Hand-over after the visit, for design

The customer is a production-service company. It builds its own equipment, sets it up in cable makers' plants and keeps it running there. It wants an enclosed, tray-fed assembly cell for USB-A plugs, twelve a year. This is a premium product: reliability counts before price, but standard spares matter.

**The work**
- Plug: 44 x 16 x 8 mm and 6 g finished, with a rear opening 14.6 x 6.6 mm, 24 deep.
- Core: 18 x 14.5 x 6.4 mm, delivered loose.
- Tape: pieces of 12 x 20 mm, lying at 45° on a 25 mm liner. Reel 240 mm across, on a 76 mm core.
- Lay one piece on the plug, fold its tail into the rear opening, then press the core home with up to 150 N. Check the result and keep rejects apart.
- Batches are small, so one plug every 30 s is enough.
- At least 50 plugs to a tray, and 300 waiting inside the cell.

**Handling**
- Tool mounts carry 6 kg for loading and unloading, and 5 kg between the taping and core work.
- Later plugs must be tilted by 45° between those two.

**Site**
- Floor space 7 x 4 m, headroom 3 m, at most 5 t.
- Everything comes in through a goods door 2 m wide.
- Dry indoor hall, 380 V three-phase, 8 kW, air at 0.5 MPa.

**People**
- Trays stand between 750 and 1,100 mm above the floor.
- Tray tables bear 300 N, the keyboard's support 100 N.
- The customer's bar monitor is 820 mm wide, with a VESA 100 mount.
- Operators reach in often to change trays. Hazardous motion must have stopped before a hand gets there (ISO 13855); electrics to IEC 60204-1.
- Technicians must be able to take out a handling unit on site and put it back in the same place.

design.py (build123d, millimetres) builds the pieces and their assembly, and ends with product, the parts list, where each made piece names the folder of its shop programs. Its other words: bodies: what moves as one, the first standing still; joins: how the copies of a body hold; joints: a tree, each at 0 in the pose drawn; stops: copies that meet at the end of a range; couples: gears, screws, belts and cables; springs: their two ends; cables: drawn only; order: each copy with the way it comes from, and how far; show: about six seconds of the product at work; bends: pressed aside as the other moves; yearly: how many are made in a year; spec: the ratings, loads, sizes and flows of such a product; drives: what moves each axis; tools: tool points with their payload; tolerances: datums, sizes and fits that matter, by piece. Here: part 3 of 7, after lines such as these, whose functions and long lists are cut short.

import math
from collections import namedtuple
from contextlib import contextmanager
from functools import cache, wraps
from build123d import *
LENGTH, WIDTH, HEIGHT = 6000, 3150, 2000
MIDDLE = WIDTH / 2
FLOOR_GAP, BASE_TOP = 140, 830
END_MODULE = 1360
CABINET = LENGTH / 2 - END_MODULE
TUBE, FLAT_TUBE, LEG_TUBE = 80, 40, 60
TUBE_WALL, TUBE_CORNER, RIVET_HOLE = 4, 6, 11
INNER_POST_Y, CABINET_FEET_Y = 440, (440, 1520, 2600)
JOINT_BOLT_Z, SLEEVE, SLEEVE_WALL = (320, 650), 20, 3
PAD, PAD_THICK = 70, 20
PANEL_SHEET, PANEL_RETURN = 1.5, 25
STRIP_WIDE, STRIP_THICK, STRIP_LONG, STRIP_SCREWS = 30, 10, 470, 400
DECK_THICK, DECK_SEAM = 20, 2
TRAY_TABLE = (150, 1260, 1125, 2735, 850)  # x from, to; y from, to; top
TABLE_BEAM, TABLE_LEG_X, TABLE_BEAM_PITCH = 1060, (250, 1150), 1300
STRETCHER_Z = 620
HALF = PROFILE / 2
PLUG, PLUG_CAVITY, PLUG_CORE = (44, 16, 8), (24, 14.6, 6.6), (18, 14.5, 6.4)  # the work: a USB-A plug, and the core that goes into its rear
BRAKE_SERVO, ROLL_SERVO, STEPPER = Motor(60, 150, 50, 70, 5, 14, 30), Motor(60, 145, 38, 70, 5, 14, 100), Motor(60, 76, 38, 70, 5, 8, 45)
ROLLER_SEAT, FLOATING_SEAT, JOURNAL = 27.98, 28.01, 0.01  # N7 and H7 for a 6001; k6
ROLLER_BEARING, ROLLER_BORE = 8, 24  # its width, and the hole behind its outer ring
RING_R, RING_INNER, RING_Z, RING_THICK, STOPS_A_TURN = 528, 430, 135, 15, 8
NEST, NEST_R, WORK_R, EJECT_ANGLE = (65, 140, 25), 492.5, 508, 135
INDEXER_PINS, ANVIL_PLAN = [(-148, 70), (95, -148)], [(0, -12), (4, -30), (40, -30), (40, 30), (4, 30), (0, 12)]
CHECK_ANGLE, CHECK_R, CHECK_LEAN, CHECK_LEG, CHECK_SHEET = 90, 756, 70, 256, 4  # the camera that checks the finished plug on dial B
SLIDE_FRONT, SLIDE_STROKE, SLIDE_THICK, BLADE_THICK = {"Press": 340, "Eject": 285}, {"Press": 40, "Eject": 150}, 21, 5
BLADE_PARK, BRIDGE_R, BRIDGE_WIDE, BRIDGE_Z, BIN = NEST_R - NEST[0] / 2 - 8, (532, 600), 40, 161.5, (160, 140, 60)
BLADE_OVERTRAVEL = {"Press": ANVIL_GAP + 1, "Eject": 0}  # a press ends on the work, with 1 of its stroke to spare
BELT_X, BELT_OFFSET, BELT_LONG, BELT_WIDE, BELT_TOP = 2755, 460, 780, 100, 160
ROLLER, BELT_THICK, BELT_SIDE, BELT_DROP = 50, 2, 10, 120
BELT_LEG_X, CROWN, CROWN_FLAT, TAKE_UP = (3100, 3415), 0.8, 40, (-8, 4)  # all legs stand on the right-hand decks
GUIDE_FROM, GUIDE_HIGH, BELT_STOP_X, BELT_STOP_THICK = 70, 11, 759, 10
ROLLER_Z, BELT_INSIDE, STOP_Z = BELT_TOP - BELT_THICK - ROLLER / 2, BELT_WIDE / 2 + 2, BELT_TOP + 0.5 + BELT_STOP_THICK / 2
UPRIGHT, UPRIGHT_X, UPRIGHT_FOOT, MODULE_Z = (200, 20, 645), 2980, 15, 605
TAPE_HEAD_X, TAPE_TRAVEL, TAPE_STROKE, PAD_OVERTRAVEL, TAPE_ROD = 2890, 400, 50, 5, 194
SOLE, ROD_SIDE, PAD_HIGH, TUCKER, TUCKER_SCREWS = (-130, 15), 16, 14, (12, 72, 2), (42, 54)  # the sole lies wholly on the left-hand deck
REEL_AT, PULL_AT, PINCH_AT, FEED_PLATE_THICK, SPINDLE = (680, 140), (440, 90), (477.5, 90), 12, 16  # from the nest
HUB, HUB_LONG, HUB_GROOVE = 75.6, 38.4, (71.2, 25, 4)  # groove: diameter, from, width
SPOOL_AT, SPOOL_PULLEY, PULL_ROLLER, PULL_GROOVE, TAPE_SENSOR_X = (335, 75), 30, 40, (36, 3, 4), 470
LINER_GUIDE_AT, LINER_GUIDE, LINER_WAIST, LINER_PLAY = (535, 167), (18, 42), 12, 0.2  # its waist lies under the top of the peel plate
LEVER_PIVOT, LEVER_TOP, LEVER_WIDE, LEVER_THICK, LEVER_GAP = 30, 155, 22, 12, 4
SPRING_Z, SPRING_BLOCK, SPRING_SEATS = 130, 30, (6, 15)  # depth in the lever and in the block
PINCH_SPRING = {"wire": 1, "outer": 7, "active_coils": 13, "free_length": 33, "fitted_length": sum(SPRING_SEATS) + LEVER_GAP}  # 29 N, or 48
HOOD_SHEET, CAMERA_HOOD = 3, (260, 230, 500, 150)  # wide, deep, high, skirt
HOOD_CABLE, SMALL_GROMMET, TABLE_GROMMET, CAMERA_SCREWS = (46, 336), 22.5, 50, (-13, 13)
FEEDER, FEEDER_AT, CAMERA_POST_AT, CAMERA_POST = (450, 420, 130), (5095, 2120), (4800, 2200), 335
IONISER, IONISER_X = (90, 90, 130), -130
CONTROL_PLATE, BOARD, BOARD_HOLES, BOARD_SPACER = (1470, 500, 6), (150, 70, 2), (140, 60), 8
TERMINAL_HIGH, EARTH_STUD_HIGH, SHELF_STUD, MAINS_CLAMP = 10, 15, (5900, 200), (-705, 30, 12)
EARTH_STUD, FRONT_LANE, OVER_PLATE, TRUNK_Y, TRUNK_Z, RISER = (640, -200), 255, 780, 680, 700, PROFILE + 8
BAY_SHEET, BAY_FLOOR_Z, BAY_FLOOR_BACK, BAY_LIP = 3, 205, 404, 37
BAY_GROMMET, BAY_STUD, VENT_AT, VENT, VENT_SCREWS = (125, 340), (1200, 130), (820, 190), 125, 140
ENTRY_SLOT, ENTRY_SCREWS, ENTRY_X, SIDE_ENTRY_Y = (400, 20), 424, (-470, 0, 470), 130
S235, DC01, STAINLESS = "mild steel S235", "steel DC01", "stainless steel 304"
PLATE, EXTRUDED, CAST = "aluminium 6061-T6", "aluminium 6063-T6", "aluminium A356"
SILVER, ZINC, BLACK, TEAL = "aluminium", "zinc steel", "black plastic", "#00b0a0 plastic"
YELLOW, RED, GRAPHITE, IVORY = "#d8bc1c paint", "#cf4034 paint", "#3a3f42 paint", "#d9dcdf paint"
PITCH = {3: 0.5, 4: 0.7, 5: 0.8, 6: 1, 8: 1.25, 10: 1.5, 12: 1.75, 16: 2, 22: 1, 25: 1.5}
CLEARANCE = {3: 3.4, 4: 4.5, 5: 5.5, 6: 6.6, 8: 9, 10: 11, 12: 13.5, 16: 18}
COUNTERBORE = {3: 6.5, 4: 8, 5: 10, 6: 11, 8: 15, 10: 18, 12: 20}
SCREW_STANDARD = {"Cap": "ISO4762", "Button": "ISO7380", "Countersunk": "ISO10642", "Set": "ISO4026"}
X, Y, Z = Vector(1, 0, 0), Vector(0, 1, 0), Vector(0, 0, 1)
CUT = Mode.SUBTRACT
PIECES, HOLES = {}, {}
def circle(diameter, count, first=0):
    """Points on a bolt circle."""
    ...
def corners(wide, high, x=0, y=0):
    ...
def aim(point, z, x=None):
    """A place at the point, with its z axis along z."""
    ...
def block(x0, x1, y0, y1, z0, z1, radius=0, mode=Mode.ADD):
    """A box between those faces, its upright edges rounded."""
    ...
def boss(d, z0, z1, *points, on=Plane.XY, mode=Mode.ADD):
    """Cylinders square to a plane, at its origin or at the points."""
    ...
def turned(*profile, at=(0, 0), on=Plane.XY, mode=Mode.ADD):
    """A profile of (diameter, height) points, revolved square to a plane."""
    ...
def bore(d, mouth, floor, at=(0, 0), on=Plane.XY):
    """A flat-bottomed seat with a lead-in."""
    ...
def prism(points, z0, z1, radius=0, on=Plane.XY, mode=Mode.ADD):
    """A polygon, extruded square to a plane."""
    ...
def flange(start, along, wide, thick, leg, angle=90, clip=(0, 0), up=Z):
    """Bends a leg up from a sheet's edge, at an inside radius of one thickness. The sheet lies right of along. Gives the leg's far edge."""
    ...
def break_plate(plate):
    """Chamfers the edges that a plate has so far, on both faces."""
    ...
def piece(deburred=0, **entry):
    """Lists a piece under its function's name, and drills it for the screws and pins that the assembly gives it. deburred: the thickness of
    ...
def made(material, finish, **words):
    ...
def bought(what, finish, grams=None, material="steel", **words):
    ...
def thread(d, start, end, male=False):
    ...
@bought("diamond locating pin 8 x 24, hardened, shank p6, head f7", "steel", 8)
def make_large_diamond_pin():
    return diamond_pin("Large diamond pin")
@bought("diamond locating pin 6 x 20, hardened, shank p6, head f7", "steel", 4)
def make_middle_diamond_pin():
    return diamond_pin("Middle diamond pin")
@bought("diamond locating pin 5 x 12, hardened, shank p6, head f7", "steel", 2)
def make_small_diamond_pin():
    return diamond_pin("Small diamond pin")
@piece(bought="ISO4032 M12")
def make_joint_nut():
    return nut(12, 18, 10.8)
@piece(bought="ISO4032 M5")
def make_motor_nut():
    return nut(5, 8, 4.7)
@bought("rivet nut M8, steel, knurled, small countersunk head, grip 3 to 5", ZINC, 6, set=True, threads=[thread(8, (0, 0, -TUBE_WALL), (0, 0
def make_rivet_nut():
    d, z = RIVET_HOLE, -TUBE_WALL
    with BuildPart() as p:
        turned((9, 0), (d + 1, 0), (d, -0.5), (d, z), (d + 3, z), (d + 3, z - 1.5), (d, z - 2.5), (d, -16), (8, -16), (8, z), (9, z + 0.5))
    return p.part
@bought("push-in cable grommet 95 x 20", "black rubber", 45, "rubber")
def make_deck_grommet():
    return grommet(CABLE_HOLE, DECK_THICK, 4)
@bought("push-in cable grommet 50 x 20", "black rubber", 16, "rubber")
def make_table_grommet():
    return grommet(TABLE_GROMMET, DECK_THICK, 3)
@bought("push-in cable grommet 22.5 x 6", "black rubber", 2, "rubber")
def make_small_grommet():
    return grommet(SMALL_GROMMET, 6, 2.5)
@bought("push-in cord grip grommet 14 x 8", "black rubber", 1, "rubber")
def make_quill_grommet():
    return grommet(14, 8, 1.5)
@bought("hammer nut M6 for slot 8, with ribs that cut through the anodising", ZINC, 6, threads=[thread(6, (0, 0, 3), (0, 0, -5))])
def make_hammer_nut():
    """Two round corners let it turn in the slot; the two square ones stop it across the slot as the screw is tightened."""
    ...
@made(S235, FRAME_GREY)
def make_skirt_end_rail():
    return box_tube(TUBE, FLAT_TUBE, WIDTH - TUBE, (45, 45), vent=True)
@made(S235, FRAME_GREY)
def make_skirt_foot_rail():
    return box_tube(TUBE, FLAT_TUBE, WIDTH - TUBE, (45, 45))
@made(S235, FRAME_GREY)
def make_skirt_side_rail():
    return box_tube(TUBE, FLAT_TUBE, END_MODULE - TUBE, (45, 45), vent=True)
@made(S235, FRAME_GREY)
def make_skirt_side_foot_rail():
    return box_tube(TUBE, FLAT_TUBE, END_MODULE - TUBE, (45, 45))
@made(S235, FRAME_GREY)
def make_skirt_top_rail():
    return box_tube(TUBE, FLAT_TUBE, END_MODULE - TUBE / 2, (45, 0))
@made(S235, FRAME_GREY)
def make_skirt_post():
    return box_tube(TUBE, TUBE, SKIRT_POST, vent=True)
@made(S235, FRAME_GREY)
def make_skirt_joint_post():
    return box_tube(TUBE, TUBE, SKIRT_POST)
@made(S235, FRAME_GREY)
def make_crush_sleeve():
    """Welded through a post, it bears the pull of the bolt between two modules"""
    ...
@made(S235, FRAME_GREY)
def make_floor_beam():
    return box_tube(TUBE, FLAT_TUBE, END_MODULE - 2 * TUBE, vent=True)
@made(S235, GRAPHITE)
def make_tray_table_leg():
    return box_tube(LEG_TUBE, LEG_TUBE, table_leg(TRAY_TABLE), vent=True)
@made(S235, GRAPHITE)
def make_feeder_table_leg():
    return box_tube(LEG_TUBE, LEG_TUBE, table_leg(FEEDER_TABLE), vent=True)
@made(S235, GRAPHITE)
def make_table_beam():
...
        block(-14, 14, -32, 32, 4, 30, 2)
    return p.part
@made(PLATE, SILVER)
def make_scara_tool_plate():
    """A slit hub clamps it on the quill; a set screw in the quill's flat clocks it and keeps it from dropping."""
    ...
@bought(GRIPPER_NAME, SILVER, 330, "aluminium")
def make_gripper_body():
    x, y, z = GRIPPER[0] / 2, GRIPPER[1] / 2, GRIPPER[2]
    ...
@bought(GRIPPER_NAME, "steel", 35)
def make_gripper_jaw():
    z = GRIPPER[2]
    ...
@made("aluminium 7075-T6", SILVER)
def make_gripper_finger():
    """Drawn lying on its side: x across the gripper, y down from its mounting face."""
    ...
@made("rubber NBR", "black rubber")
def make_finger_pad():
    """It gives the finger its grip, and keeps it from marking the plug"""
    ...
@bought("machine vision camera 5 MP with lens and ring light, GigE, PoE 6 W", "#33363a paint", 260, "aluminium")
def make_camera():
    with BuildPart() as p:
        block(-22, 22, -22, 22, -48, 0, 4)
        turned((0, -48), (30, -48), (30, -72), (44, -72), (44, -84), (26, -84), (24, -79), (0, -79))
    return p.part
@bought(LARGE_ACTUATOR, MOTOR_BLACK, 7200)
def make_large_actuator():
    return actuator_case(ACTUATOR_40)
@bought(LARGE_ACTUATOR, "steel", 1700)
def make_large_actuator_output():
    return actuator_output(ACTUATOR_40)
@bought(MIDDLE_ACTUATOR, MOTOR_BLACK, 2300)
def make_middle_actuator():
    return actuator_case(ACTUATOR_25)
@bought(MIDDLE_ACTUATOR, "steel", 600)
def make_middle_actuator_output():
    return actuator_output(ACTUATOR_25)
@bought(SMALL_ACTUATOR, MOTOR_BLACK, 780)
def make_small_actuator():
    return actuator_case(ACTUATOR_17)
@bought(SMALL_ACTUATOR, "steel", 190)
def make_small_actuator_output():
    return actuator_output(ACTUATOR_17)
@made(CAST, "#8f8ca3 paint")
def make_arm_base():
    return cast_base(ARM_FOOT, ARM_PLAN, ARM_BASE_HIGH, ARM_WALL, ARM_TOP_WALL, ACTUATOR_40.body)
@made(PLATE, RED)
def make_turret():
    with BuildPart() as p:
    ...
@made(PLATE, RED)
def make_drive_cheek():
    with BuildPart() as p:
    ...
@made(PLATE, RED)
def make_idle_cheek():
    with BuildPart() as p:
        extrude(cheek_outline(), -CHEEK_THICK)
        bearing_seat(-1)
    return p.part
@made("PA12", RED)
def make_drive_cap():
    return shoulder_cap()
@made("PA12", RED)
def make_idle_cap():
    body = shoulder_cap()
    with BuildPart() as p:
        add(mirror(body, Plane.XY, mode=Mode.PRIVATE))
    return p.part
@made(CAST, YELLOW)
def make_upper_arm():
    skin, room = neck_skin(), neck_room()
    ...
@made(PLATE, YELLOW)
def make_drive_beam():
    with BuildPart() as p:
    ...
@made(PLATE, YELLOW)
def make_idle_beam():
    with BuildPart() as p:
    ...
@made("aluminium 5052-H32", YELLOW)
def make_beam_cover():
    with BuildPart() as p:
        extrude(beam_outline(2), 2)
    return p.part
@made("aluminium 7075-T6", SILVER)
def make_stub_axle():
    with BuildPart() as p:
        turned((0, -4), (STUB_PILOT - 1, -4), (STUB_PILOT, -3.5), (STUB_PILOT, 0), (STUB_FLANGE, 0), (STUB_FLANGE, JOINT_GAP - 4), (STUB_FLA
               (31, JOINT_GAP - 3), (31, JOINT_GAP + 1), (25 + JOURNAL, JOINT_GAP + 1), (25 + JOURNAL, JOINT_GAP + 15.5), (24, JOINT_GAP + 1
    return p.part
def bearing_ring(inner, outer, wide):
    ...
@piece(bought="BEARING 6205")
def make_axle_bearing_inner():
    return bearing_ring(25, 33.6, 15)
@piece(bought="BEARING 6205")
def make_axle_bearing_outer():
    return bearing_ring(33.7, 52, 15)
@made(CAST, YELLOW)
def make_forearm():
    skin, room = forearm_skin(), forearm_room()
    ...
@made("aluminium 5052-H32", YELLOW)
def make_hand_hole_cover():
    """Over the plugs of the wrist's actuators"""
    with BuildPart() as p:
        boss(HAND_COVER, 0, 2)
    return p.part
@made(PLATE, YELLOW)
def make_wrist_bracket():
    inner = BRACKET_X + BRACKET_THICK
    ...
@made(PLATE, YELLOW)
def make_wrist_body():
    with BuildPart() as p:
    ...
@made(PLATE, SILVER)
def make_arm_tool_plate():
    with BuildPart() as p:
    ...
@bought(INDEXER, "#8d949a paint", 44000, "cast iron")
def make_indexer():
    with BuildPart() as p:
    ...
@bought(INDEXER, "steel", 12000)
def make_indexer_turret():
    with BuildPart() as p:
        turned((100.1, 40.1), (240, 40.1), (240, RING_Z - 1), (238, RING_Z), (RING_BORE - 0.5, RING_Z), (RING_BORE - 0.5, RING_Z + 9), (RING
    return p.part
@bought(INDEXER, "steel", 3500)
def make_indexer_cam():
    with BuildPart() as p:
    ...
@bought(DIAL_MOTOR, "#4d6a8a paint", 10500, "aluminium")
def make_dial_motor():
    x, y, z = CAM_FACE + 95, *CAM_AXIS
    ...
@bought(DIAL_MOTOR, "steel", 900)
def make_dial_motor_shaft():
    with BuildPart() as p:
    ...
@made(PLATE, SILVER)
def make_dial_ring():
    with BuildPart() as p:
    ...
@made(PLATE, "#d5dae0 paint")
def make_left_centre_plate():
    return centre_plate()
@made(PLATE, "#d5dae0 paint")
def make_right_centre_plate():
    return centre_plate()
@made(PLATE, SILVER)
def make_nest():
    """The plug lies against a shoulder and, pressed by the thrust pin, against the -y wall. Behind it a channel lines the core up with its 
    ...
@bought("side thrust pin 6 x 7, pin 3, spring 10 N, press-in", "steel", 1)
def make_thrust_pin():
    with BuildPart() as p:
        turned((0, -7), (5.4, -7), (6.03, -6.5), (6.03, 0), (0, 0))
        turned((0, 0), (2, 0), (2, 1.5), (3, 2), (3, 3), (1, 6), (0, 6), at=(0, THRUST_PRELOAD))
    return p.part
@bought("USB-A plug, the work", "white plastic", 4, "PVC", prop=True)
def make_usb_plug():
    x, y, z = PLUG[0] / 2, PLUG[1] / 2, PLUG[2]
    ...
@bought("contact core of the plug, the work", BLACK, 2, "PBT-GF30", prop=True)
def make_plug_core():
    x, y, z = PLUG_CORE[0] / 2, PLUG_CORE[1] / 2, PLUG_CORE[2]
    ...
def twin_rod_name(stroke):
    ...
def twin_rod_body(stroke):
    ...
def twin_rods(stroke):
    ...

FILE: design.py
@bought(twin_rod_name(SLIDE_STROKE["Press"]), SILVER, 230, "aluminium")
def make_press_cylinder():
    return twin_rod_body(SLIDE_STROKE["Press"])


@bought(twin_rod_name(SLIDE_STROKE["Press"]), "steel", 110)
def make_press_rods():
    return twin_rods(SLIDE_STROKE["Press"])


@bought(twin_rod_name(SLIDE_STROKE["Eject"]), SILVER, 480, "aluminium")
def make_eject_cylinder():
    return twin_rod_body(SLIDE_STROKE["Eject"])


@bought(twin_rod_name(SLIDE_STROKE["Eject"]), "steel", 200)
def make_eject_rods():
    return twin_rods(SLIDE_STROKE["Eject"])


def blade(kind):
    tip = BLADE_PARK + BLADE_OVERTRAVEL[kind] - SLIDE_FRONT[kind]
    with BuildPart() as p:
        prism([(-2, -14), (14, -14), (22, -6.5), (tip, -6.5), (tip, 6.5), (22, 6.5), (14, 14), (-2, 14)], 0, BLADE_THICK, 2)
    return p.part


@made(STAINLESS, "stainless steel")
def make_press_blade():
    return blade("Press")


@made(STAINLESS, "stainless steel")
def make_eject_blade():
    return blade("Eject")


@made(PLATE, SILVER)
def make_anvil():
    """Its bevels push a plug that stands out back into its nest."""
    with BuildPart() as p:
        prism(ANVIL_PLAN, 0, RING_Z + RING_THICK + NEST[2])
    return p.part


@made(PLATE, SILVER)
def make_bridge_post():
    with BuildPart() as p:
        block(0, 20, -BRIDGE_WIDE / 2, BRIDGE_WIDE / 2, 0, BRIDGE_Z)
    return p.part


@made(PLATE, SILVER)
def make_bridge():
    """Rejects slide through its channel, a little lower and wider than the nest's, onto their belt."""
    long = BRIDGE_R[1] - BRIDGE_R[0]
    with BuildPart() as p:
        block(0, long, -BRIDGE_WIDE / 2, BRIDGE_WIDE / 2, 0, 9, 3)
        block(0, long, -PLUG[1] / 2 - 1, PLUG[1] / 2 + 1, 4.5, 9, mode=CUT)
    return p.part


@bought("antistatic bin 160 x 140 x 60", "#2f3133 plastic", 130, "PP")
def make_waste_bin():
    x, y, z = BIN[0] / 2, BIN[1] / 2, BIN[2]
    with BuildPart() as p:
        block(-x, x, -y, y, 0, z, 10)
        block(2 - x, x - 2, 2 - y, y - 2, 2, z, 8, CUT)
    return p.part


# ---- Belts
ROLLER_AXIS = Plane((0, 0, ROLLER_Z), X, -Y)
BELT_MOTOR, BELT_MOTOR_SCREWS = "brushless gear motor 60 W 24 V, 30:1, hollow shaft 12, with encoder", [(x, y) for x in (-26, 26) for y in (0, -45)]


def belt_side(inner):
    """In the plane of the rollers' ends; inner: the way that its inner face looks. Its raised edge guides the plugs."""
    end, guide = BELT_LONG + 35, BELT_TOP + GUIDE_HIGH - ROLLER_Z
    with BuildPart() as p:
        prism([(-35, -64), (end, -64), (end, guide), (GUIDE_FROM, guide), (GUIDE_FROM - 20, ROLLER / 2), (-35, ROLLER / 2)], *sorted((0, -inner * BELT_SIDE)), 12)
        bore(FLOATING_SEAT, 0, -ROLLER_BEARING * inner)
        boss(ROLLER_BORE, -BELT_SIDE, BELT_SIDE, mode=CUT)
        with BuildSketch():
            with Locations((BELT_LONG + sum(TAKE_UP) / 2, 0)):
                SlotCenterToCenter(TAKE_UP[1] - TAKE_UP[0], 12.1)
        extrude(amount=BELT_SIDE, both=True, mode=CUT)
    return p.part


@made(PLATE, SILVER)
def make_belt_drive_side():
    """It slides onto its bearing by hand; the shoulders of both sides' seats locate the roller."""
    return belt_side(-1)


@made(PLATE, SILVER)
def make_belt_idle_side():
    """It slides off its bearing by hand, for a change of belt."""
    return belt_side(1)


@made(PLATE, SILVER)
def make_belt_stop():
    """Its V centres the plug and holds it for the fingers; x counts from the face that the plug meets"""
    half = [(0, PLUG[1] / 2 + 0.3), (-9, PLUG[1] / 2 + 0.3), (-32, 26), (-32, BELT_INSIDE), (10, BELT_INSIDE)]
    with BuildPart() as p:
        prism([(x, -y) for x, y in half] + half[::-1], 0, BELT_STOP_THICK, 1.5)
    return p.part


@bought("photoelectric sensor M4 x 30, diffuse, 24 V, with lock nut", "stainless steel", 5, threads=[thread(4, (0, 0, 0), (0, 0, -9.5), True)])
def make_part_sensor():
    with BuildPart() as p:
        boss(4, -9.5, 20.5)
        prism(circle(8, 6), 0, 2.2)
    return p.part


@made(PLATE, SILVER)
def make_belt_bed():
    with BuildPart() as p:
        block(32, BELT_LONG - 32, -BELT_INSIDE, BELT_INSIDE, 0, 10, 2)
    return p.part


@made(PLATE, SILVER)
def make_belt_leg():
    with BuildPart() as p:
        block(-12.5, 12.5, -BELT_INSIDE, BELT_INSIDE, 0, 100)
    return p.part


def crown():
    """A roller's face, tapered toward both ends, so that the belt keeps to its middle."""
    half = [(ROLLER, CROWN_FLAT / 2), (ROLLER - CROWN, BELT_WIDE / 2 - 0.5), (ROLLER - CROWN - 1, BELT_WIDE / 2)]
    return [(d, -z) for d, z in half[::-1]] + half


@made(PLATE, SILVER)
def make_drive_roller():
    w, i, d, reach = BELT_WIDE / 2, BELT_INSIDE, 12 + JOURNAL, BELT_INSIDE + 42
    with BuildPart() as p:
        turned((0, -i - 8), (11, -i - 8), (d, -i - 7.5), (d, -i), (16, -i), (16, -w), *crown(), (16, w), (16, i), (d, i), (d, reach - 0.5), (11, reach), (0, reach))
        block(5, 8, -8, 8, i + BELT_SIDE, reach, mode=CUT)  # the flat that the gear motor drives
    return p.part


@made(PLATE, SILVER)
def make_idle_roller():
    w = BELT_WIDE / 2
    with BuildPart() as p:
        turned((ROLLER_BORE, -w), *crown(), (ROLLER_BORE, w))
        for side in (-1, 1):
            bore(ROLLER_SEAT, side * w, side * (w - ROLLER_BEARING))
    return p.part


@made(STAINLESS, "stainless steel")
def make_idle_axle():
    """A screw through each end draws it along its slot, to tension and track the belt"""
    d, end = 12 - JOURNAL, BELT_INSIDE + BELT_SIDE
    half = [(16, BELT_WIDE / 2 - ROLLER_BEARING), (d, BELT_WIDE / 2 - ROLLER_BEARING), (d, end - 0.5), (11, end), (0, end)]
    with BuildPart() as p:
        turned(*[(d, -z) for d, z in half[::-1]], *half)
    return p.part


@piece(bought="BEARING 6001")
def make_roller_bearing_inner():
    return bearing_ring(12, 17.1, 8)


@piece(bought="BEARING 6001")
def make_roller_bearing_outer():
    return bearing_ring(17.2, 28, 8)


@bought("endless elastic conveyor belt, antistatic PU, 96 x 2, 1% under its fitted length", "#cfd3d6 plastic", 380, "rubber")
def make_conveyor_belt():
    return band(ROLLER / 2, ROLLER / 2, BELT_LONG, BELT_THICK, BELT_WIDE - 4)


@bought(BELT_MOTOR, MOTOR_BLACK, 1700, "aluminium")
def make_belt_motor():
    with BuildPart() as p:
        block(-35, 35, -58, 22, 0, 40, 6)
        boss(42, 40, 95, (0, -24))
        boss(22.1, 0, 36, mode=CUT)
    return p.part


@bought(BELT_MOTOR, "steel", 70)
def make_belt_motor_shaft():
    with BuildPart() as p:
        boss(22, 1, 35.9)
        boss(12.03, 0, 36, mode=CUT)
        block(5, 7, -4, 4, 1, 35.9)
    return p.part


# ---- Tape station; x and y count from the nest that it serves
MODULE, AIR_SLIDE = "ball screw linear module 50, lead 10, stroke 400, with 100 W servo and absolute encoder", "slide table air cylinder, bore 16, stroke 50, 0.5 MPa, with reed switches"
MODULE_BACK, CARRIAGE_FACE, HEAD_PLATE, SLIDE_TOP = -114, -54, 12, 550
TABLE_END_Z = RING_Z + RING_THICK + NEST[2] + TAPE_STROKE - PAD_OVERTRAVEL + PAD_HIGH + TAPE_ROD
PEEL_TOP = RING_Z + RING_THICK + NEST[2] - PAD_OVERTRAVEL + 1.5

@made(PLATE, "#b3b4bb paint")
def make_tape_upright():
    with BuildPart() as p:
        block(-UPRIGHT[0] / 2, UPRIGHT[0] / 2, UPRIGHT_FOOT, UPRIGHT[2], 0, UPRIGHT[1], 4)
    return p.part


@made(PLATE, "#b3b4bb paint")
def make_upright_foot():
    with BuildPart() as p:
        block(*SOLE, -50, 50, 0, UPRIGHT_FOOT, 8)
    return p.part


@bought(MODULE, YELLOW, 4200, "aluminium")
def make_tape_module():
    with BuildPart() as p:
        block(-60, TAPE_TRAVEL + 110, MODULE_BACK, CARRIAGE_FACE - 10, -35, 35, 4)
        block(-41, TAPE_TRAVEL + 41, CARRIAGE_FACE - 36.03, CARRIAGE_FACE - 19.97, -20.03, 20.03, mode=CUT)
        block(-41, TAPE_TRAVEL + 41, CARRIAGE_FACE - 20, CARRIAGE_FACE - 10, -8.03, 8.03, mode=CUT)
    return p.part


@bought(MODULE, SILVER, 450, "aluminium")
def make_module_carriage():
    with BuildPart() as p:
        block(-40, 40, CARRIAGE_FACE - 36, CARRIAGE_FACE - 20, -20, 20)
        block(-40, 40, CARRIAGE_FACE - 20, CARRIAGE_FACE - 9, -8, 8)
        block(-40, 40, CARRIAGE_FACE - 9, CARRIAGE_FACE, -32, 32)
    return p.part


@made(PLATE, "#8f8ca3 paint")
def make_head_plate():
    with BuildPart() as p:
        block(-42, 42, TABLE_END_Z + 12, MODULE_Z + 35, 0, HEAD_PLATE, 6)
    return p.part


@bought(AIR_SLIDE, RED, 520, "aluminium")
def make_air_slide():
    with BuildPart() as p:
        block(-30, 30, CARRIAGE_FACE + HEAD_PLATE, -18, TABLE_END_Z + 10, SLIDE_TOP)
        block(-12.03, 12.03, -28.03, -21.97, TABLE_END_Z + 10, SLIDE_TOP, mode=CUT)
        block(-8.03, 8.03, -22, -18, TABLE_END_Z + 10, SLIDE_TOP, mode=CUT)
    return p.part


@bought(AIR_SLIDE, RED, 260, "aluminium")
def make_air_slide_table():
    with BuildPart() as p:
        block(-30, 30, -17.9, -10, TABLE_END_Z, SLIDE_TOP)
        block(-8, 8, -22, -17.9, TABLE_END_Z + 10, SLIDE_TOP)
        block(-12, 12, -28, -22, TABLE_END_Z + 10, SLIDE_TOP)
        block(-30, 30, -40, 14, TABLE_END_Z, TABLE_END_Z + 10)
    return p.part


@made(PLATE, SILVER)
def make_vacuum_rod():
    with BuildPart() as p:
        block(-ROD_SIDE / 2, ROD_SIDE / 2, -ROD_SIDE / 2, ROD_SIDE / 2, 0, TAPE_ROD)
    return p.part


@bought("bellows vacuum pad 12, silicone, stroke 6, M5 stud", "black rubber", 6, "silicone", threads=[thread(5, (0, 0, 0), (0, 0, 6), True)])
def make_vacuum_pad():
    """Its whole lip lies on the tape"""
    with BuildPart() as p:
        turned((2, 1 - PAD_HIGH), (10, -PAD_HIGH), (12, -PAD_HIGH), (12, -11), (9, -9), (12, -6), (12, -3), (10, 0), (5, 0), (5, 6), (2, 6))
    return p.part


@made(STAINLESS, "stainless steel")
def make_tucker():
    """As the pad's bellows give, it goes 3 down behind the plug and bends the tape's tail into the fold blade's way"""
    with BuildPart() as p:
        block(-TUCKER[0] / 2, TUCKER[0] / 2, 2 - PAD_HIGH, 2 - PAD_HIGH + TUCKER[1], 0, TUCKER[2], 1)
    return p.part


@bought("push-in fitting 4, M5", "nickel", 4, "brass", threads=[thread(5, (0, 0, 0), (0, 0, -4), True)])
def make_tube_fitting():
    with BuildPart() as p:
        turned((2, -4), (5, -4), (5, 0), (8, 0), (8, 14), (4, 14), (4, 10), (2, 10))
    return p.part


FEED_FACE, TAPE_HALF = -26, 12.5
LINER_GROOVE = (LINER_WAIST, -FEED_FACE - TAPE_HALF - LINER_PLAY / 2, 2 * TAPE_HALF + LINER_PLAY)  # diameter, from, width


@made(PLATE, SILVER)
def make_feed_plate():
    near, far, (x, z) = TAPE_TRAVEL - 25, REEL_AT[0] + 40, SPOOL_AT
    with BuildPart() as p:
        prism([(near, 0), (far, 0), (far, 180), (near, 180), (near, z + 35), (x - 30, z + 35), (x - 30, z - 35), (near, z - 35)], 0, FEED_PLATE_THICK, 12)
        boss(STEPPER.pilot + 0.5, 0, FEED_PLATE_THICK, PULL_AT, mode=CUT)
    return p.part


@made(STAINLESS, "stainless steel")
def make_peel_plate():
    """Drawn on its side, as the feed plate is; the liner turns round its bevelled nose."""
    top, nose = PEEL_TOP, TAPE_TRAVEL - 12
    with BuildPart() as p:
        prism([(nose, top), (nose, top - 1.5), (nose + 26, top - 12), (nose + 100, top - 12), (nose + 100, top)], -TAPE_HALF + FEED_FACE - 3, 0, 0.6)
    return p.part


@made(STAINLESS, "stainless steel")
def make_liner_guide():
    """The liner runs under its waist, and so lies flat and in line on the peel plate"""
    (d, long), (waist, z, wide) = LINER_GUIDE, LINER_GROOVE
    with BuildPart() as p:
        turned((0, 0), (d - 1, 0), (d, 0.5), (d, long - 0.5), (d - 1, long), (0, long))
        turned((waist, z), (d + 1, z), (d + 1, z + wide), (waist, z + wide), mode=CUT)
    return p.part


STEPPER_NAME = "closed-loop stepper motor 60, 1.2 N m, 24 V 3 A, shaft 8 x 45, with encoder"


@bought(STEPPER_NAME, MOTOR_BLACK, 800, "aluminium")
def make_feed_motor():
    return motor_case(STEPPER)


@bought(STEPPER_NAME, "steel", 200)
def make_feed_rotor():
    return motor_rotor(STEPPER)


@made(PLATE, SILVER)
def make_pull_roller():
    """Knurled where it draws the liner; its groove drives the take-up spool."""
    d, z, wide = PULL_GROOVE
    with BuildPart() as p:
        turned((9, 0), (PULL_ROLLER - 1, 0), (PULL_ROLLER, 0.5), (PULL_ROLLER, 37.5), (PULL_ROLLER - 1, 38), (9, 38), (STEPPER.shaft, 37.5), (STEPPER.shaft, 0.5))
        turned((d, z), (41, z), (41, z + wide), (d, z + wide), mode=CUT)
    return p.part


@made(STAINLESS, "stainless steel")
def make_spindle():
    with BuildPart() as p:
        turned((0, 0), (SPINDLE - 1.1, 0), (SPINDLE - 0.1, 0.5), (SPINDLE - 0.1, 40), (28, 40), (28, 42), (27, 42.5), (0, 42.5))
    return p.part


PINCH_ROLLER = "rubber pinch roller 36 x 26, bonded on an oiled bronze bush 16 x 20 x 40"


@bought(PINCH_ROLLER, "black rubber", 22, "rubber")
def make_pinch_roller():
    with BuildPart() as p:
        turned((20, 1), (36, 1), (36, 27), (20, 27))
    return p.part


@bought(PINCH_ROLLER, "brass", 32, "sintered bronze")
def make_pinch_bush():
    return bearing_ring(SPINDLE, 20, 39.8)


@made(PLATE, SILVER)
def make_pinch_lever():
    """It carries the pinch roller, and is pushed back by its top to thread the liner; drawn about its pivot"""
    with BuildPart() as p:
        block(-LEVER_WIDE / 2, LEVER_WIDE / 2, -LEVER_WIDE / 2, LEVER_TOP - LEVER_PIVOT, 0, LEVER_THICK, 5)
    return p.part


@bought("shoulder screw ISO 7379, 10 x 12, M8", "blackened steel", 22, threads=[thread(8, (0, 0, 0), (0, 0, -13), True)])
def make_lever_screw():
    z = LEVER_THICK + 0.2
    with BuildPart() as p:
        turned((0, -13), (7, -13), (8, -12.5), (8, 0), (9.96, 0), (9.96, z), (16, z), (16, z + 6.5), (15, z + 7), (0, z + 7))
        prism(circle(5.8, 6), z + 3, z + 7, mode=CUT)
    return p.part


@made("spring steel", "steel")
def make_pinch_spring():
    return bearing_ring(PINCH_SPRING["outer"] - 2 * PINCH_SPRING["wire"], PINCH_SPRING["outer"], PINCH_SPRING["fitted_length"])


@made(PLATE, SILVER)
def make_spring_block():
    with BuildPart() as p:
        block(0, SPRING_BLOCK, -SPRING_BLOCK / 2, SPRING_BLOCK / 2, 0, LEVER_THICK)
    return p.part


@made("acetal (POM)", BLACK)
def make_liner_spool():
    """It winds up the spent liner, whose end is taped on; its belt drives it a fifth too fast, and slips"""
    shoulder = -FEED_FACE - TAPE_HALF - 0.5
    with BuildPart() as p:
        turned((17, 0), (SPOOL_PULLEY - 1, 0), (SPOOL_PULLEY, 0.5), (SPOOL_PULLEY, shoulder - 3), (100, shoulder - 3), (100, shoulder), (40, shoulder), (40, 38.8), (38, 39.8),
               (17, 39.8), (SPINDLE, 39.3), (SPINDLE, 0.5))
    return p.part


@bought("endless elastic flat belt, PU, 3.5 x 1.5 x 300", "#e07a10 plastic", 2, "rubber")
def make_spool_belt():
    return band(SPOOL_PULLEY / 2, PULL_GROOVE[0] / 2, math.dist(SPOOL_AT, PULL_AT), 1.5, 3.5)


@made("acetal (POM)", BLACK)
def make_reel_hub():
    """For a 3 inch tape core, which an O-ring grips."""
    shoulder, (d, z, wide) = -FEED_FACE - TAPE_HALF, HUB_GROOVE
    with BuildPart() as p:
        turned((17, 0), (100, 0), (100, shoulder), (HUB, shoulder), (HUB, HUB_LONG - 2), (HUB - 4, HUB_LONG), (17, HUB_LONG), (SPINDLE, HUB_LONG - 0.5), (SPINDLE, 0.5))
        turned((d, z), (HUB + 1, z), (HUB + 1, z + wide), (d, z + wide), mode=CUT)
    return p.part


@piece(bought="ORING 71x3")
def make_hub_ring():
    with BuildPart() as p:
        Torus(37, 1.5)
    return p.part


@bought("felt washer 16 x 28 x 2", "grey felt", 1, "felt")
def make_drag_washer():
    """Squeezed to 1.6 under the spindle's head, it keeps the liner taut round the peel plate."""
    return bearing_ring(SPINDLE, 28, 2)


@bought("reel of tape on a 76 core, die-cut 12 x 20 at 45 degrees to its liner", BLACK, 600, "card", prop=True)
def make_tape_reel():
    with BuildPart() as p:
        turned((76, 0), (240, 0), (240, 2 * TAPE_HALF), (76, 2 * TAPE_HALF))
    return p.part


# ---- Cameras and feeder
@made(S235, "#a9abb0 paint")
def make_camera_hood():
    """Drawn upside down: its roof on z = 0, its leg on the +y side."""
    t, x, y = HOOD_SHEET, CAMERA_HOOD[0] / 2, CAMERA_HOOD[1] / 2
    with BuildPart() as p:
        block(-x, x, 4 - y, y - 4, 0, t)
        block(4 - x, x - 4, -y, y, 0, t)
        flange((x - 4, -y, 0), -X, 2 * x - 8, t, CAMERA_HOOD[3])
        for side in (-1, 1):
            flange((side * x, side * (y - 4), 0), -Y * side, 2 * y - 8, t, CAMERA_HOOD[3])
        leg = flange((4 - x, y, 0), X, 2 * x - 8, t, CAMERA_HOOD[2] - 4 * t)
        flange(leg.origin, leg.x_dir, 2 * x - 8, t, 40, -90, up=leg.z_dir)
        boss(SMALL_GROMMET, 0, t, (x - 4 - HOOD_CABLE[0], 2 * t - HOOD_CABLE[1]), on=leg, mode=CUT)  # for the camera's lead
    return p.part


@made(PLATE, SILVER)
def make_hood_post():
    """It stands inside the hood's leg, and keeps the camera still"""
    with BuildPart() as p:
        block(-20, 20, -20, 20, 0, CAMERA_HOOD[2] - 30)
    return p.part


@made(PLATE, SILVER)
def make_camera_post():
    with BuildPart() as p:
        block(-20, 20, -20, 20, 0, CAMERA_POST)
    return p.part


@made(PLATE, SILVER)
def make_camera_bar():
    with BuildPart() as p:
        block(IONISER_X, 45, -25, 25, 0, 20)
    return p.part


@made(PLATE, SILVER)
def make_camera_arm():
    """From the ridge it holds the feeder's camera 790 over the middle of the platform, and clear of the unloader"""
    with BuildPart() as p:
        block(-25, 25, -HALF, FEEDER_AT[1] - MIDDLE + 25, 0, 20)
    return p.part


@made(S235, "#a9abb0 paint")
def make_camera_bracket():
    with BuildPart() as p:
        block(0, 60, -60, 60, 0, CHECK_SHEET)
        flange((0, -60, 0), Y, 120, CHECK_SHEET, CHECK_LEG, CHECK_LEAN)
    return p.part


@bought("fan ioniser, 24 V 10 W", IVORY, 600, "ABS")
def make_ioniser():
    """It blows dust and charge off the plugs on dial B."""
    x, y, z = IONISER[0] / 2, IONISER[1] / 2, IONISER[2]
    with BuildPart() as p:
        block(-x, x, -y, y, -z, 0, 6)
        for side in (-1, 1):
            with BuildSketch(Plane.YZ.offset(side * x)):
                with Locations((0, -z / 2)), GridLocations(1, 10, 1, 8):
                    Rectangle(2 * y - 24, 5)
            extrude(amount=-4 * side, mode=CUT)
    return p.part


@bought("light controller, 24 V 30 W", IVORY, 900, "aluminium")
def make_light_controller():
    with BuildPart() as p:
        block(-45, 45, -45, 45, 0, 120, 6)
    return p.part


@bought("flexible vibratory feeder with backlight, 24 V 120 W", "#4a4a50 paint", 21000, "aluminium")
def make_part_feeder():
    x, y, z = FEEDER[0] / 2, FEEDER[1] / 2, FEEDER[2]
    with BuildPart() as p:
        block(14 - x, x - 14, 14 - y, y - 14, 0, z - 45, 10)
        block(-x, x, -y, y, z - 45, z, 10)
        block(8 - x, x - 8, 8 - y, y - 8, z - 14, z, 6, CUT)
        with BuildSketch(Plane.XY.offset(z - 14)):
            with GridLocations(42, 44, 10, 9):
                Rectangle(22, 14)  # studs of its anti-roll platform
        extrude(amount=7)
    return p.part


# ---- Controls
@made(PLATE, SILVER)
def make_left_control_plate():
    return control_plate()


@made(PLATE, SILVER)
def make_right_control_plate():
    return control_plate()


def control_plate():
    """The back wall of the control bay, up to the deck."""
    (wide, high, thick), middle = CONTROL_PLATE, (FLOOR_GAP + BASE_TOP) / 2
    with BuildPart() as p:
        block(-wide / 2, wide / 2, -high / 2, BASE_TOP - 2 - middle, -thick, 0, 6)
        for x in ENTRY_X:
            block(*[at + side * size / 2 for at, size in zip((x, OVER_PLATE - middle), ENTRY_SLOT) for side in (-1, 1)], -thick, 0, 4, CUT)
        break_plate(p)
    return p.part


@bought("brush strip cable entry 400 x 20", BLACK, 70, "PA6")
def make_cable_entry():
    x, y = ENTRY_SLOT[0] / 2, ENTRY_SLOT[1] / 2
    with BuildPart() as p:
        block(-x - 20, x + 20, -y - 12, y + 12, 0, 6, 4)
        block(-x, x, -y, y, 0, 6, 4, CUT)
    return p.part


def vent(high):
    half = VENT / 2 - 0.5
    with BuildPart() as p:
        block(-half - 16, half + 16, -half - 16, half + 16, 0, 4, 6)
        block(-half, half, -half, half, -10, high, 5)
        with BuildSketch(Plane.XY.offset(-10)):
            with GridLocations(1, 12, 1, 9):
                Rectangle(VENT - 20, 6)
        extrude(amount=high + 10, mode=CUT)
    return p.part


@bought("filter fan 125, 24 V 5 W, 100 m3/h, IP54", "dark grey plastic", 450, "ABS")
def make_filter_fan():
    return vent(50)


@bought("outlet filter 125, IP54", "dark grey plastic", 160, "ABS")
def make_outlet_filter():
    return vent(14)


@made("FR4", "green")
def make_driver_board():
    with BuildPart() as p:
        block(-BOARD[0] / 2, BOARD[0] / 2, -BOARD[1] / 2, BOARD[1] / 2, 0, BOARD[2], 3)
        boss(3.2, 0, BOARD[2], *corners(*BOARD_HOLES), mode=CUT)
    return p.part


@bought("hexagon spacer M3 x 8, male and female", "brass", 2, "brass", threads=[thread(3, (0, 0, 0), (0, 0, -5), True), thread(3, (0, 0, BOARD_SPACER), (0, 0, 1.5))])
def make_board_spacer():
    with BuildPart() as p:
        with BuildSketch():
            RegularPolygon(2.75, 6, major_radius=False)
        extrude(amount=BOARD_SPACER)
        boss(3, -5, 0)
        boss(3, 1.5, BOARD_SPACER, mode=CUT)
    return p.part


def stud(shank):
    with BuildPart() as p:
        boss(6, -shank, EARTH_STUD_HIGH)
        boss(12, 0, 1)
        boss(12, 6, 7)
        for z in (1, 7):
            prism(circle(11.5, 6), z, z + 5)
    return p.part


@bought("earth stud M6 with serrated lock washer, ring lug and two nuts", "brass", 14, "brass", threads=[thread(6, (0, 0, 0), (0, 0, -6), True)])
def make_earth_stud():
    return stud(6)


@bought("earth weld stud M6 with contact flange, masked for painting, ring lug and two nuts", ZINC, 12)
def make_earth_weld_stud():
    return stud(0)


# wide, high, deep
CONTROL_SIZES = {"Main breaker": (72, 90, 75), "Mains filter": (55, 190, 90), "Contactor": (55, 90, 95), "Control supply": (85, 125, 125), "Arm supply": (160, 200, 180),
                 "Safety relay": (90, 100, 115), "Controller": (240, 100, 90), "Scara drive": (160, 200, 190), "Arm controller": (90, 160, 130), "Inverter": (72, 140, 135),
                 "Station drive": (110, 140, 110), "Valve island": (220, 110, 70), "Air unit": (170, 170, 80), "Earth bar": (200, 20, 20),
                 "Branch breaker": (36, 90, 70), "Drive breaker": (54, 90, 70), "Distribution block": (90, 90, 50), "Motor supply": (85, 125, 125), "Vacuum valve": (40, 90, 60),
                 "Harness socket": (90, 50, 60), "Arm socket": (110, 60, 60), "Fuse block": (60, 60, 60), "Arm fuse": (30, 40, 20)}


def control_case(name):
    """A case with an ear above and below, and a step for its terminals."""
    x, y, z = CONTROL_SIZES[name][0] / 2, CONTROL_SIZES[name][1] / 2, CONTROL_SIZES[name][2]
    with BuildPart() as p:
        block(-14, 14, -y - 16, y + 16, 0, 3, 4)
        block(-x, x, -y, y, 0, 0.8 * z, 2)
        block(-x, x, -0.7 * y, 0.7 * y, 0.8 * z, z, 2)
    return p.part


CONTROL_GREY = "#c4c7c9 plastic"


@bought("main switch with earth-leakage circuit breaker, 4 poles, 380 V 25 A, 30 mA", CONTROL_GREY, 600, "PA6")
def make_main_breaker():
    return control_case("Main breaker")


@bought("miniature circuit breaker, 2 poles, 230 V 6 A", CONTROL_GREY, 220, "PA6")
def make_branch_breaker():
    return control_case("Branch breaker")


@bought("miniature circuit breaker, 3 poles, 380 V 10 A, curve C", CONTROL_GREY, 330, "PA6")
def make_drive_breaker():
    return control_case("Drive breaker")


@bought("distribution block, 4 poles, 8 ways, 380 V 40 A, finger-safe", CONTROL_GREY, 250, "PA6")
def make_distribution_block():
    return control_case("Distribution block")


@bought("fuse terminal block, 24 V 20 A, six ways with their returns and fuse links 5 x 20", CONTROL_GREY, 150, "PA6")
def make_fuse_block():
    return control_case("Fuse block")


@bought("mini blade fuses 15 A and 10 A, 58 V DC, in a two-way screw-on holder with common feed and return terminals for 6 mm2", BLACK, 25, "PA6")
def make_arm_fuse():
    return control_case("Arm fuse")


@bought("keyed hybrid connector for a robot's harness: 32 poles 16 A, GigE and one air way", ZINC, 420, "aluminium")
def make_harness_socket():
    return control_case("Harness socket")


@bought("keyed hybrid connector for a robot's harness: 2 poles 100 A (150 A peak), EtherCAT and one air way", ZINC, 560, "aluminium")
def make_arm_socket():
    return control_case("Arm socket")


@bought("screw-on cable clamp for 14", BLACK, 9, "PA6")
def make_mains_clamp():
    with BuildPart() as p:
        block(-11, 11, -9, 9, 0, 2 * MAINS_CLAMP[2])
        block(0, 28, -9, 9, 0, 3, 2)
        boss(14, -9, 9, (0, MAINS_CLAMP[2]), on=Plane.XZ, mode=CUT)
    return p.part


@bought("mains filter, three-phase, 380 V 25 A", ZINC, 1400)
def make_mains_filter():
    return control_case("Mains filter")


@bought("safety contactor, 3 poles, 25 A, coil 24 V", "dark grey plastic", 550, "PA6")
def make_contactor():
    return control_case("Contactor")


@bought("power supply 230 V to 24 V 20 A, fused", SILVER, 1500, "aluminium")
def make_control_supply():
    return control_case("Control supply")


@bought("power supply 230 V to 24 V 20 A, fused", SILVER, 1500, "aluminium")
def make_motor_supply():
    return control_case("Motor supply")


@bought("power supply 380 V to 48 V 100 A, 150 A for 5 s, then latches off, fused", SILVER, 6500, "aluminium")
def make_arm_supply():
    return control_case("Arm supply")


@bought("configurable safety relay, PL e, 24 V: 12 two-channel inputs, reset, 12 safe outputs with delay", "#d8bc1c plastic", 600, "PA6")
def make_safety_relay():
    return control_case("Safety relay")


@bought("PLC with EtherCAT, 64 inputs and 32 transistor outputs, 24 V", "dark grey plastic", 1100, "ABS")
def make_controller():
    return control_case("Controller")


@bought("four-axis servo drive with brake outputs, dynamic braking, STO, SS1 and safely limited speed and position, 230 V 2 kW, 15 A peak an axis", "dark grey plastic", 4800, "aluminium")
def make_scara_drive():
    return control_case("Scara drive")


@bought("six-axis motion controller, EtherCAT with STO, SS1 and safely limited speed and position, 48 V 100 A bus (150 A peak) with brake chopper", "dark grey plastic", 1600, "aluminium")
def make_arm_controller():
    return control_case("Arm controller")


@bought("frequency inverter 0.75 kW 380 V, with STO", "dark grey plastic", 1200, "ABS")
def make_inverter():
    return control_case("Inverter")


@bought("four-axis drive for servo, stepper and brushless motors, 6 A an axis, with STO", "dark grey plastic", 1300, "aluminium")
def make_station_drive():
    return control_case("Station drive")


@bought("valve island, eight 5/2 solenoid valves, 24 V 1 W each", "#3d6fb0 plastic", 1900, "aluminium")
def make_valve_island():
    return control_case("Valve island")


@bought("air filter, regulator, pressure switch, soft-start and dump valve, 0.5 MPa", SILVER, 1500, "aluminium")
def make_air_unit():
    return control_case("Air unit")


@bought("3/2 vacuum solenoid valve, direct-acting, with filter and vacuum switch, 24 V 3 W", "#3d6fb0 plastic", 260, "aluminium")
def make_vacuum_valve():
    return control_case("Vacuum valve")


@bought("earth bar, 24 ways", "brass", 500, "brass")
def make_earth_bar():
    return control_case("Earth bar")


# ---- Assembly: each call places copies, gives them their holes and adds a step to the order
PLACES, WHERE, BODY_OF, STANDARD = {}, {}, {}, {}
JOINS, JOINTS, STOPS, COUPLES, SPRINGS, DRIVES, TOOLS, CABLES = [], [], [], [], [], [], [], []
ORDER = [[]]
FRAME = [(Location(), "frame")]


@contextmanager
def unit(at=Location(), body=None):
    """Places and ways are taken from here, and copies belong to this body."""
    FRAME.append((FRAME[-1][0] * at, body or FRAME[-1][1]))
    yield
    FRAME.pop()


def point(*xyz):
    return [round(v, 3) for v in (FRAME[-1][0] * Pos(*xyz)).position]


def way_of(vector):
    return [round(v, 5) for v in (FRAME[-1][0] * Pos(vector)).position - FRAME[-1][0].position]


def step(copies, way, travel, then=(), **words):
    """then: further moves outward."""
    moves = {"path": [way_of(move) for move in (way * travel, *then)]} if then else {"from": way_of(way), "travel": travel}
    ORDER[-1].append({"put": copies, **moves, **words})


@contextmanager
def bench(name, way=Z, travel=300, then=()):
    """What is put here is built aside, and goes in as one."""
    ORDER.append([])
    yield
    steps = ORDER.pop()
    ORDER[-1].append({"group": name, "steps": steps})
    step(["@" + name], way, travel, then)


def place(name, at=Location(), body=None):
    PLACES.setdefault(name, []).append(FRAME[-1][0] * at)
    copy = f"{name}-{len(PLACES[name])}"
    WHERE[copy], BODY_OF[copy] = PLACES[name][-1], body or FRAME[-1][1]
    return copy


def put(name, at=Location(), way=Z, travel=150, body=None):
    copy = place(name, at, body)
    step([copy], way, travel)
    return copy


def put_unit(parts, at=Location(), way=Z, travel=150):
    """The parts of one bought unit, as (name, body)."""
    copies = [place(name, at, body) for name, body in parts]
    step(copies, way, travel)
    return copies


def join(how, copy, *others):
    JOINS.extend([copy, other, how] for other in others)

def hole(copy, kind, seat, d, start, depth):
    """A hole in that copy's piece, down the seat's z axis from start."""
    name, mouth = copy.rpartition("-")[0], Plane(WHERE[copy].inverse() * FRAME[-1][0] * seat * Pos(0, 0, -start))
    entry = (kind, tuple(round(v, 3) + 0 for v in mouth.origin), tuple(round(-v, 6) + 0 for v in mouth.z_dir), d, round(depth, 3))
    if entry not in HOLES.setdefault(name, []):
        HOLES[name].append(entry)
        if kind == "tap" and "bought" in PIECES[name]:
            PIECES[name].setdefault("threads", []).append(thread(d, entry[1], mouth.origin - mouth.z_dir * depth))


def seats(points, z, on=Plane.XY):
    """Where screw heads bear: points of a plane, z above it."""
    return [on.location * Pos(x, y, z) for x, y in points]


def screws(kind, d, length, heads, through, into, grip, sunk=0, wall=0, tapped=True, then=(), lock="thread lock"):
    """Screws through the grip into a thread, which is blind unless its wall is given; sunk: the depth of a counterbore."""
    moves = not BODY_OF[into if isinstance(into, str) else into[0]].startswith(("frame", "door"))
    name = f"{kind} screw M{d}x{length}" + f", {lock}" * (moves or kind != "Button")
    PIECES.setdefault(name, {"bought": f"{SCREW_STANDARD[kind]} M{d}x{length}"})
    STANDARD[name] = (kind, d, length)
    through, copies = [through] if isinstance(through, str) else through, []
    for k, head in enumerate(heads):
        nut = into if isinstance(into, str) else into[k]
        for part in through:
            hole(part, *(("countersink", head, d) if kind == "Countersunk" and part == through[0] else ("clear", head, CLEARANCE[d])), 0, grip)
        if sunk:
            hole(through[0], "counterbore", head, COUNTERBORE[d], -sunk, sunk)
        if tapped:
            plain = wall or "bought" in PIECES[nut.rpartition("-")[0]]
            hole(nut, "tap" if plain else "blind tap", head, d, grip, wall or length - grip + 2 * PITCH[d])
        copies.append(place(name, head, BODY_OF[nut]))
    step(copies, Plane(heads[0]).z_dir, length + sunk + 2, then)
    return copies


def dowels(d, length, feet, into, deep, wall=0, over=0, diamond=None, tight=0):
    """Pins pressed deep into one piece at the feet; wall: that piece's thickness, if the hole goes through; over: that of a piece which they are driven through."""
    name = diamond or f"Dowel {d}x{length}"
    if not diamond:
        PIECES.setdefault(name, {"bought": f"ISO2338 {d}x{length}"})
        STANDARD[name] = (d, length)
    copies = [place(name, foot * Pos(0, 0, -deep), BODY_OF[into]) for foot in feet]
    for foot, copy in zip(feet, copies):
        hole(into, "ream" if wall else "blind ream", foot, d - tight, 0, wall or deep + 1)
        join("press", copy, into)
    step(copies, Plane(feet[0]).z_dir, deep + over + 5)
    return copies


def ream_for(feet, d, copy, thick):
    """The holes in a piece that stands on the dowels at those feet."""
    for foot in feet:
        hole(copy, "ream", foot, d, -thick, thick)


def rivet_nuts(tube, mouths):
    nuts = [place("Rivet nut", mouth) for mouth in mouths]
    step(nuts, Z, 20)
    for mouth, copy in zip(mouths, nuts):
        hole(tube, "rivet", mouth, RIVET_HOLE, 0, TUBE_WALL)
        join("stake", copy, tube)
    return nuts


def joint(name, kind, on, moves, at, axis, limits=None, **words):
    JOINTS.append({"name": name, "type": kind, "on": on, "moves": moves, "at": point(*at), "axis": way_of(axis), **({"range": list(limits)} if limits else {}), **words})


def drive(name, by, rated, peak, speed, **words):
    DRIVES.append({"joint": name, "by": by, "rated": rated, "peak": peak, "speed": speed, **words})


def via(x, y, z, body=None):
    """A point of a cable's way."""
    return body or FRAME[-1][1], Vector(point(x, y, z))


def cable(d, *runs, finish="black rubber"):
    """Each run is laid in straights with round corners; from one run to the next the cable hangs free."""
    through = []
    for run in runs:
        legs = [b - a for (_, a), (_, b) in zip(run, run[1:])]
        spare = [leg.length * (0.9 if k in (0, len(legs) - 1) else 0.48) for k, leg in enumerate(legs)]
        cuts = [0, *[min(6 * d, *spare[k:k + 2]) for k in range(len(legs) - 1)], 0]
        for k, heading in enumerate(leg.normalized() for leg in legs):
            for (on, at), along in zip(run[k:], (cuts[k], -cuts[k + 1])):
                through.append([on, [round(v, 2) for v in at + heading * along], [round(v, 4) for v in heading]])
    CABLES.append({"d": d, "finish": finish, "through": through})


# ---- 1. Base
def rectangle_frame(names, long, z):
    """Four mitred rails round a module: outer end, front, rear, inner end."""
    c = TUBE / 2
    rails = [put(names[0], aim((c, c, z), Y, X), -X), put(names[1], aim((long - c, c, z), -X, Y), -Y),
             put(names[1], aim((c, WIDTH - c, z), X, -Y), Y), put(names[2], aim((long - c, WIDTH - c, z), -Y, -X), X)]
    join("weld", rails[0], *rails[1:3])
    join("weld", rails[3], *rails[1:3])
    return rails


def weld_pads(spots):
    """A tapped pad under the rail at each (rail, x, y)."""
    pads = [place("Foot pad", Pos(x, y, FLOOR_GAP - PAD_THICK)) for _, x, y in spots]
    step(pads, -Z, 40)
    for pad, (rail, x, y) in zip(pads, spots):
        join("weld", pad, rail)
        hole(pad, "tap", Pos(x, y, FLOOR_GAP), 16, 0, PAD_THICK)


def fit_feet(feet, casters):
    for rail, x, y in feet:
        hole(rail, "clear", aim((x, y, FLOOR_GAP), -Z), CLEARANCE[16], 0, TUBE_WALL)
    step([place("Levelling foot", Pos(x, y, FLOOR_GAP - PAD_THICK)) for _, x, y in feet], -Z, 50)
    for _, x, y in casters:
        put_unit([("Caster fork", None), ("Caster wheel", None)], Pos(x, y, FLOOR_GAP - PAD_THICK), -Z, 30)


def stud_tip(at):
    return [via(*(at * Pos(0, 0, EARTH_STUD_HIGH)).position)]


def weld_stud(at, on):
    """An earth stud, welded on before painting; gives the end of its lead."""
    join("weld", put("Earth weld stud", at, Plane(at).z_dir, 20), on)
    return stud_tip(at)


def sleeved_post(name, x, y, low):
    """A post at the joint of two modules."""
    post, mouths = put(name, Pos(x, y, low)), [aim((x - TUBE / 2, y, z), X) for z in JOINT_BOLT_Z]
    sleeves = [place("Crush sleeve", mouth) for mouth in mouths]
    step(sleeves, X, TUBE + 5)
    join("weld", post, *sleeves)
    for mouth in mouths:
        hole(post, "clear", mouth, SLEEVE, -TUBE, TUBE)
    return post


def end_module(far, table_y, table, leg):
    """A welded skirt with the stand of its table; x counts from its outer end."""
    c, inner = TUBE / 2, END_MODULE - TUBE / 2
    low, high, mid = FLOOR_GAP + FLAT_TUBE, BASE_TOP - FLAT_TUBE / 2, (FLOOR_GAP + BASE_TOP) / 2
    names = ("Skirt end rail", "Skirt side foot rail", "Skirt end rail") if far else ("Skirt foot rail", "Skirt side rail", "Skirt end rail")
    end, front, rear, closing = rectangle_frame(names, END_MODULE, FLOOR_GAP + FLAT_TUBE / 2)
    beams, table_feet = [], []
    earth = weld_stud(Pos(inner, WIDTH - SIDE_ENTRY_Y if far else SIDE_ENTRY_Y, low), closing)
    for y in (table_y - TABLE_BEAM_PITCH / 2, table_y + TABLE_BEAM_PITCH / 2):
        floor_beam = put("Floor beam", aim((TUBE, y, low - FLAT_TUBE / 2), X, Y))
        legs = [put(leg, Pos(x, y, low)) for x in TABLE_LEG_X]
        join("weld", put("Table stretcher", aim((TABLE_LEG_X[0] + LEG_TUBE / 2, y, STRETCHER_Z), X, Y)), *legs)
        table_feet.append((floor_beam, TABLE_LEG_X[1], y))  # under the table's inner legs
        beams.append(put("Table beam", aim(((sum(TABLE_LEG_X) - TABLE_BEAM) / 2, y, table[4] - DECK_THICK - LEG_TUBE / 2), X, Y)))
        join("weld", floor_beam, end, closing, *legs)
        join("weld", beams[-1], *legs)
    outer = [put("Skirt post", Pos(c, y, low)) for y in (c, MIDDLE, WIDTH - c)]
    posts = [sleeved_post("Skirt joint post", inner, y, low) for y in (c, WIDTH - c)]
    join("weld", end, *outer)
    join("weld", front, posts[0])
    join("weld", rear, posts[1])
    top = put("Skirt end rail", aim((c, c, high), Y, X))
    sides = [put("Skirt top rail", aim((c, c, high), X, Y)), put("Skirt top rail", aim((c, WIDTH - c, high), X, -Y))]
    join("weld", top, *outer, *sides)
    for side, post, rail, y, out in zip(sides, posts, (front, rear), (0, WIDTH), (-Y, Y)):
        join("weld", side, post)
        join("weld", put("Skirt side panel", aim((END_MODULE / 2, y, mid), -out, X), out), side, rail)
    for y in ((MIDDLE + c) / 2, WIDTH - (MIDDLE + c) / 2):
        join("weld", put("Skirt end panel", aim((0, y, mid), X, Y), -X), top, end)
    if far:
        feet = [(rail, x, y) for rail, y in ((front, c), (rear, WIDTH - c)) for x in (100, END_MODULE - 100)]
        casters = [(rail, x, y) for rail, x in ((end, c), (closing, inner)) for y in (250, WIDTH - 250)]
    else:
        feet = [(end, c, y) for y in (180, WIDTH - 180)]
        casters = [(rail, x, y) for rail, y in ((front, c), (rear, WIDTH - c)) for x in (200, END_MODULE - 220)]
    weld_pads(feet + table_feet + casters)
    fit_feet(feet + table_feet, casters)
    return {"posts": posts, "tops": sides, "beams": beams, "earth": earth}


def cable_entry(at, wall, thick):
    entry = put("Cable entry", at, Plane(at).z_dir, 20)
    screws("Button", 4, 12, [at * Pos(side * ENTRY_SCREWS / 2, 0, 6) for side in (-1, 1)], entry, wall, 6, wall=thick)


def cabinet(inward, vent_name):
    """A welded middle module; x counts from its left side. Before their control plates the two form one shut bay; inward: from its outer side."""
    c, low, mid = TUBE / 2, FLOOR_GAP + TUBE, (FLOOR_GAP + BASE_TOP) / 2
    left, front, rear, right = rectangle_frame(("Cabinet foot rail", "Cabinet bottom rail", "Cabinet foot rail"), CABINET, low - c)
    join("weld", put("Cabinet cross rail", aim((TUBE, MIDDLE, low - c), X, Y)), left, right)
    floor, floor_top = put("Bay floor", Pos(0, 0, BAY_FLOOR_Z)), BAY_FLOOR_Z + BAY_SHEET
    join("weld", floor, left, front, right)
    studs = [weld_stud(Pos(*BAY_STUD, floor_top), floor), weld_stud(Pos(BAY_STUD[0], WIDTH - TUBE + 20, low), rear)]
    posts, strips, rows = {}, {}, (c, INNER_POST_Y, MIDDLE, WIDTH - c)
    for rail, x, side in ((left, c, 1), (right, CABINET - c, -1)):
        for y in rows:
            posts[side, y] = sleeved_post("Cabinet corner post", x, y, low) if y in (c, WIDTH - c) else put("Cabinet post", Pos(x, y, low))
            join("weld", posts[side, y], rail)
        for y, face, turn in ((c, PANEL_SHEET, 0), (INNER_POST_Y, INNER_POST_Y - c + TUBE_CORNER, 0), (WIDTH - c, WIDTH - PANEL_SHEET, 180)):
            strips[side, y] = put("Panel strip", Pos(x + side * (c + STRIP_WIDE / 2), face, mid) * Rot(Z=turn), X * side, 40)
            join("weld", strips[side, y], posts[side, y])
    outer, wall_x = (0, c) if inward.X > 0 else (3, CABINET - c)
    wall = put("Bay side", aim((wall_x - inward.X * BAY_SHEET / 2, 0, mid), inward, Y))
    tops = rectangle_frame(("Cabinet deck rail", "Cabinet top rail", "Cabinet deck rail"), CABINET, BASE_TOP - c)
    join("weld", put("Cabinet cross rail", aim((TUBE, MIDDLE, BASE_TOP - c), X, Y)), tops[0], tops[3])
    join("weld", wall, right if outer else left, tops[outer])
    for rail, side in ((tops[0], 1), (tops[3], -1)):
        join("weld", rail, *[posts[side, y] for y in rows])
    feet = [spot for y in CABINET_FEET_Y for spot in ((left, c, y), (right, CABINET - c, WIDTH - y))]
    casters = [(rail, x, y) for rail, y in ((front, c), (rear, WIDTH - c)) for x in (60, CABINET - 215)]
    weld_pads(feet + casters)
    fit_feet(feet, casters)
    cable_entry(aim((wall_x + inward.X * BAY_SHEET / 2, SIDE_ENTRY_Y, mid), inward, Z), wall, BAY_SHEET)
    join("press", put("Table grommet", Pos(*BAY_GROMMET, floor_top), Z, 30), floor)
    screws("Button", 4, 10, seats(corners(VENT_SCREWS, VENT_SCREWS, *VENT_AT), floor_top + 4), put(vent_name, Pos(*VENT_AT, floor_top)), floor, 4, wall=BAY_SHEET)
    return {"posts": [posts[1, c], posts[1, WIDTH - c]], "tops": tops[1:3], "deck rails": (tops[0], tops[3]), "strips": strips, "earth": studs}


def bolt_modules(x, posts):
    for y, post in zip((TUBE / 2, WIDTH - TUBE / 2), posts):
        heads = [aim((x - TUBE, y, z), -X) for z in JOINT_BOLT_Z]
        out = [Y * math.copysign(150, MIDDLE - y), Z * 700]
        screws("Cap", 12, 180, heads, [], post, 2 * TUBE, tapped=False, then=out)
        step([place("Joint nut", aim((x + TUBE, y, z), X)) for z in JOINT_BOLT_Z], X, 25, out)


CABINETS = []
for k, bay in enumerate(((X, "Filter fan"), (-X, "Outlet filter"))):
    with unit(Pos(END_MODULE + k * CABINET, 0, 0)), bench(f"cabinet {k + 1}", X):
        CABINETS.append(cabinet(*bay))
with bench("open end", -X):
    OPEN_END = end_module(False, (TRAY_TABLE[2] + TRAY_TABLE[3]) / 2, TRAY_TABLE, "Tray table leg")
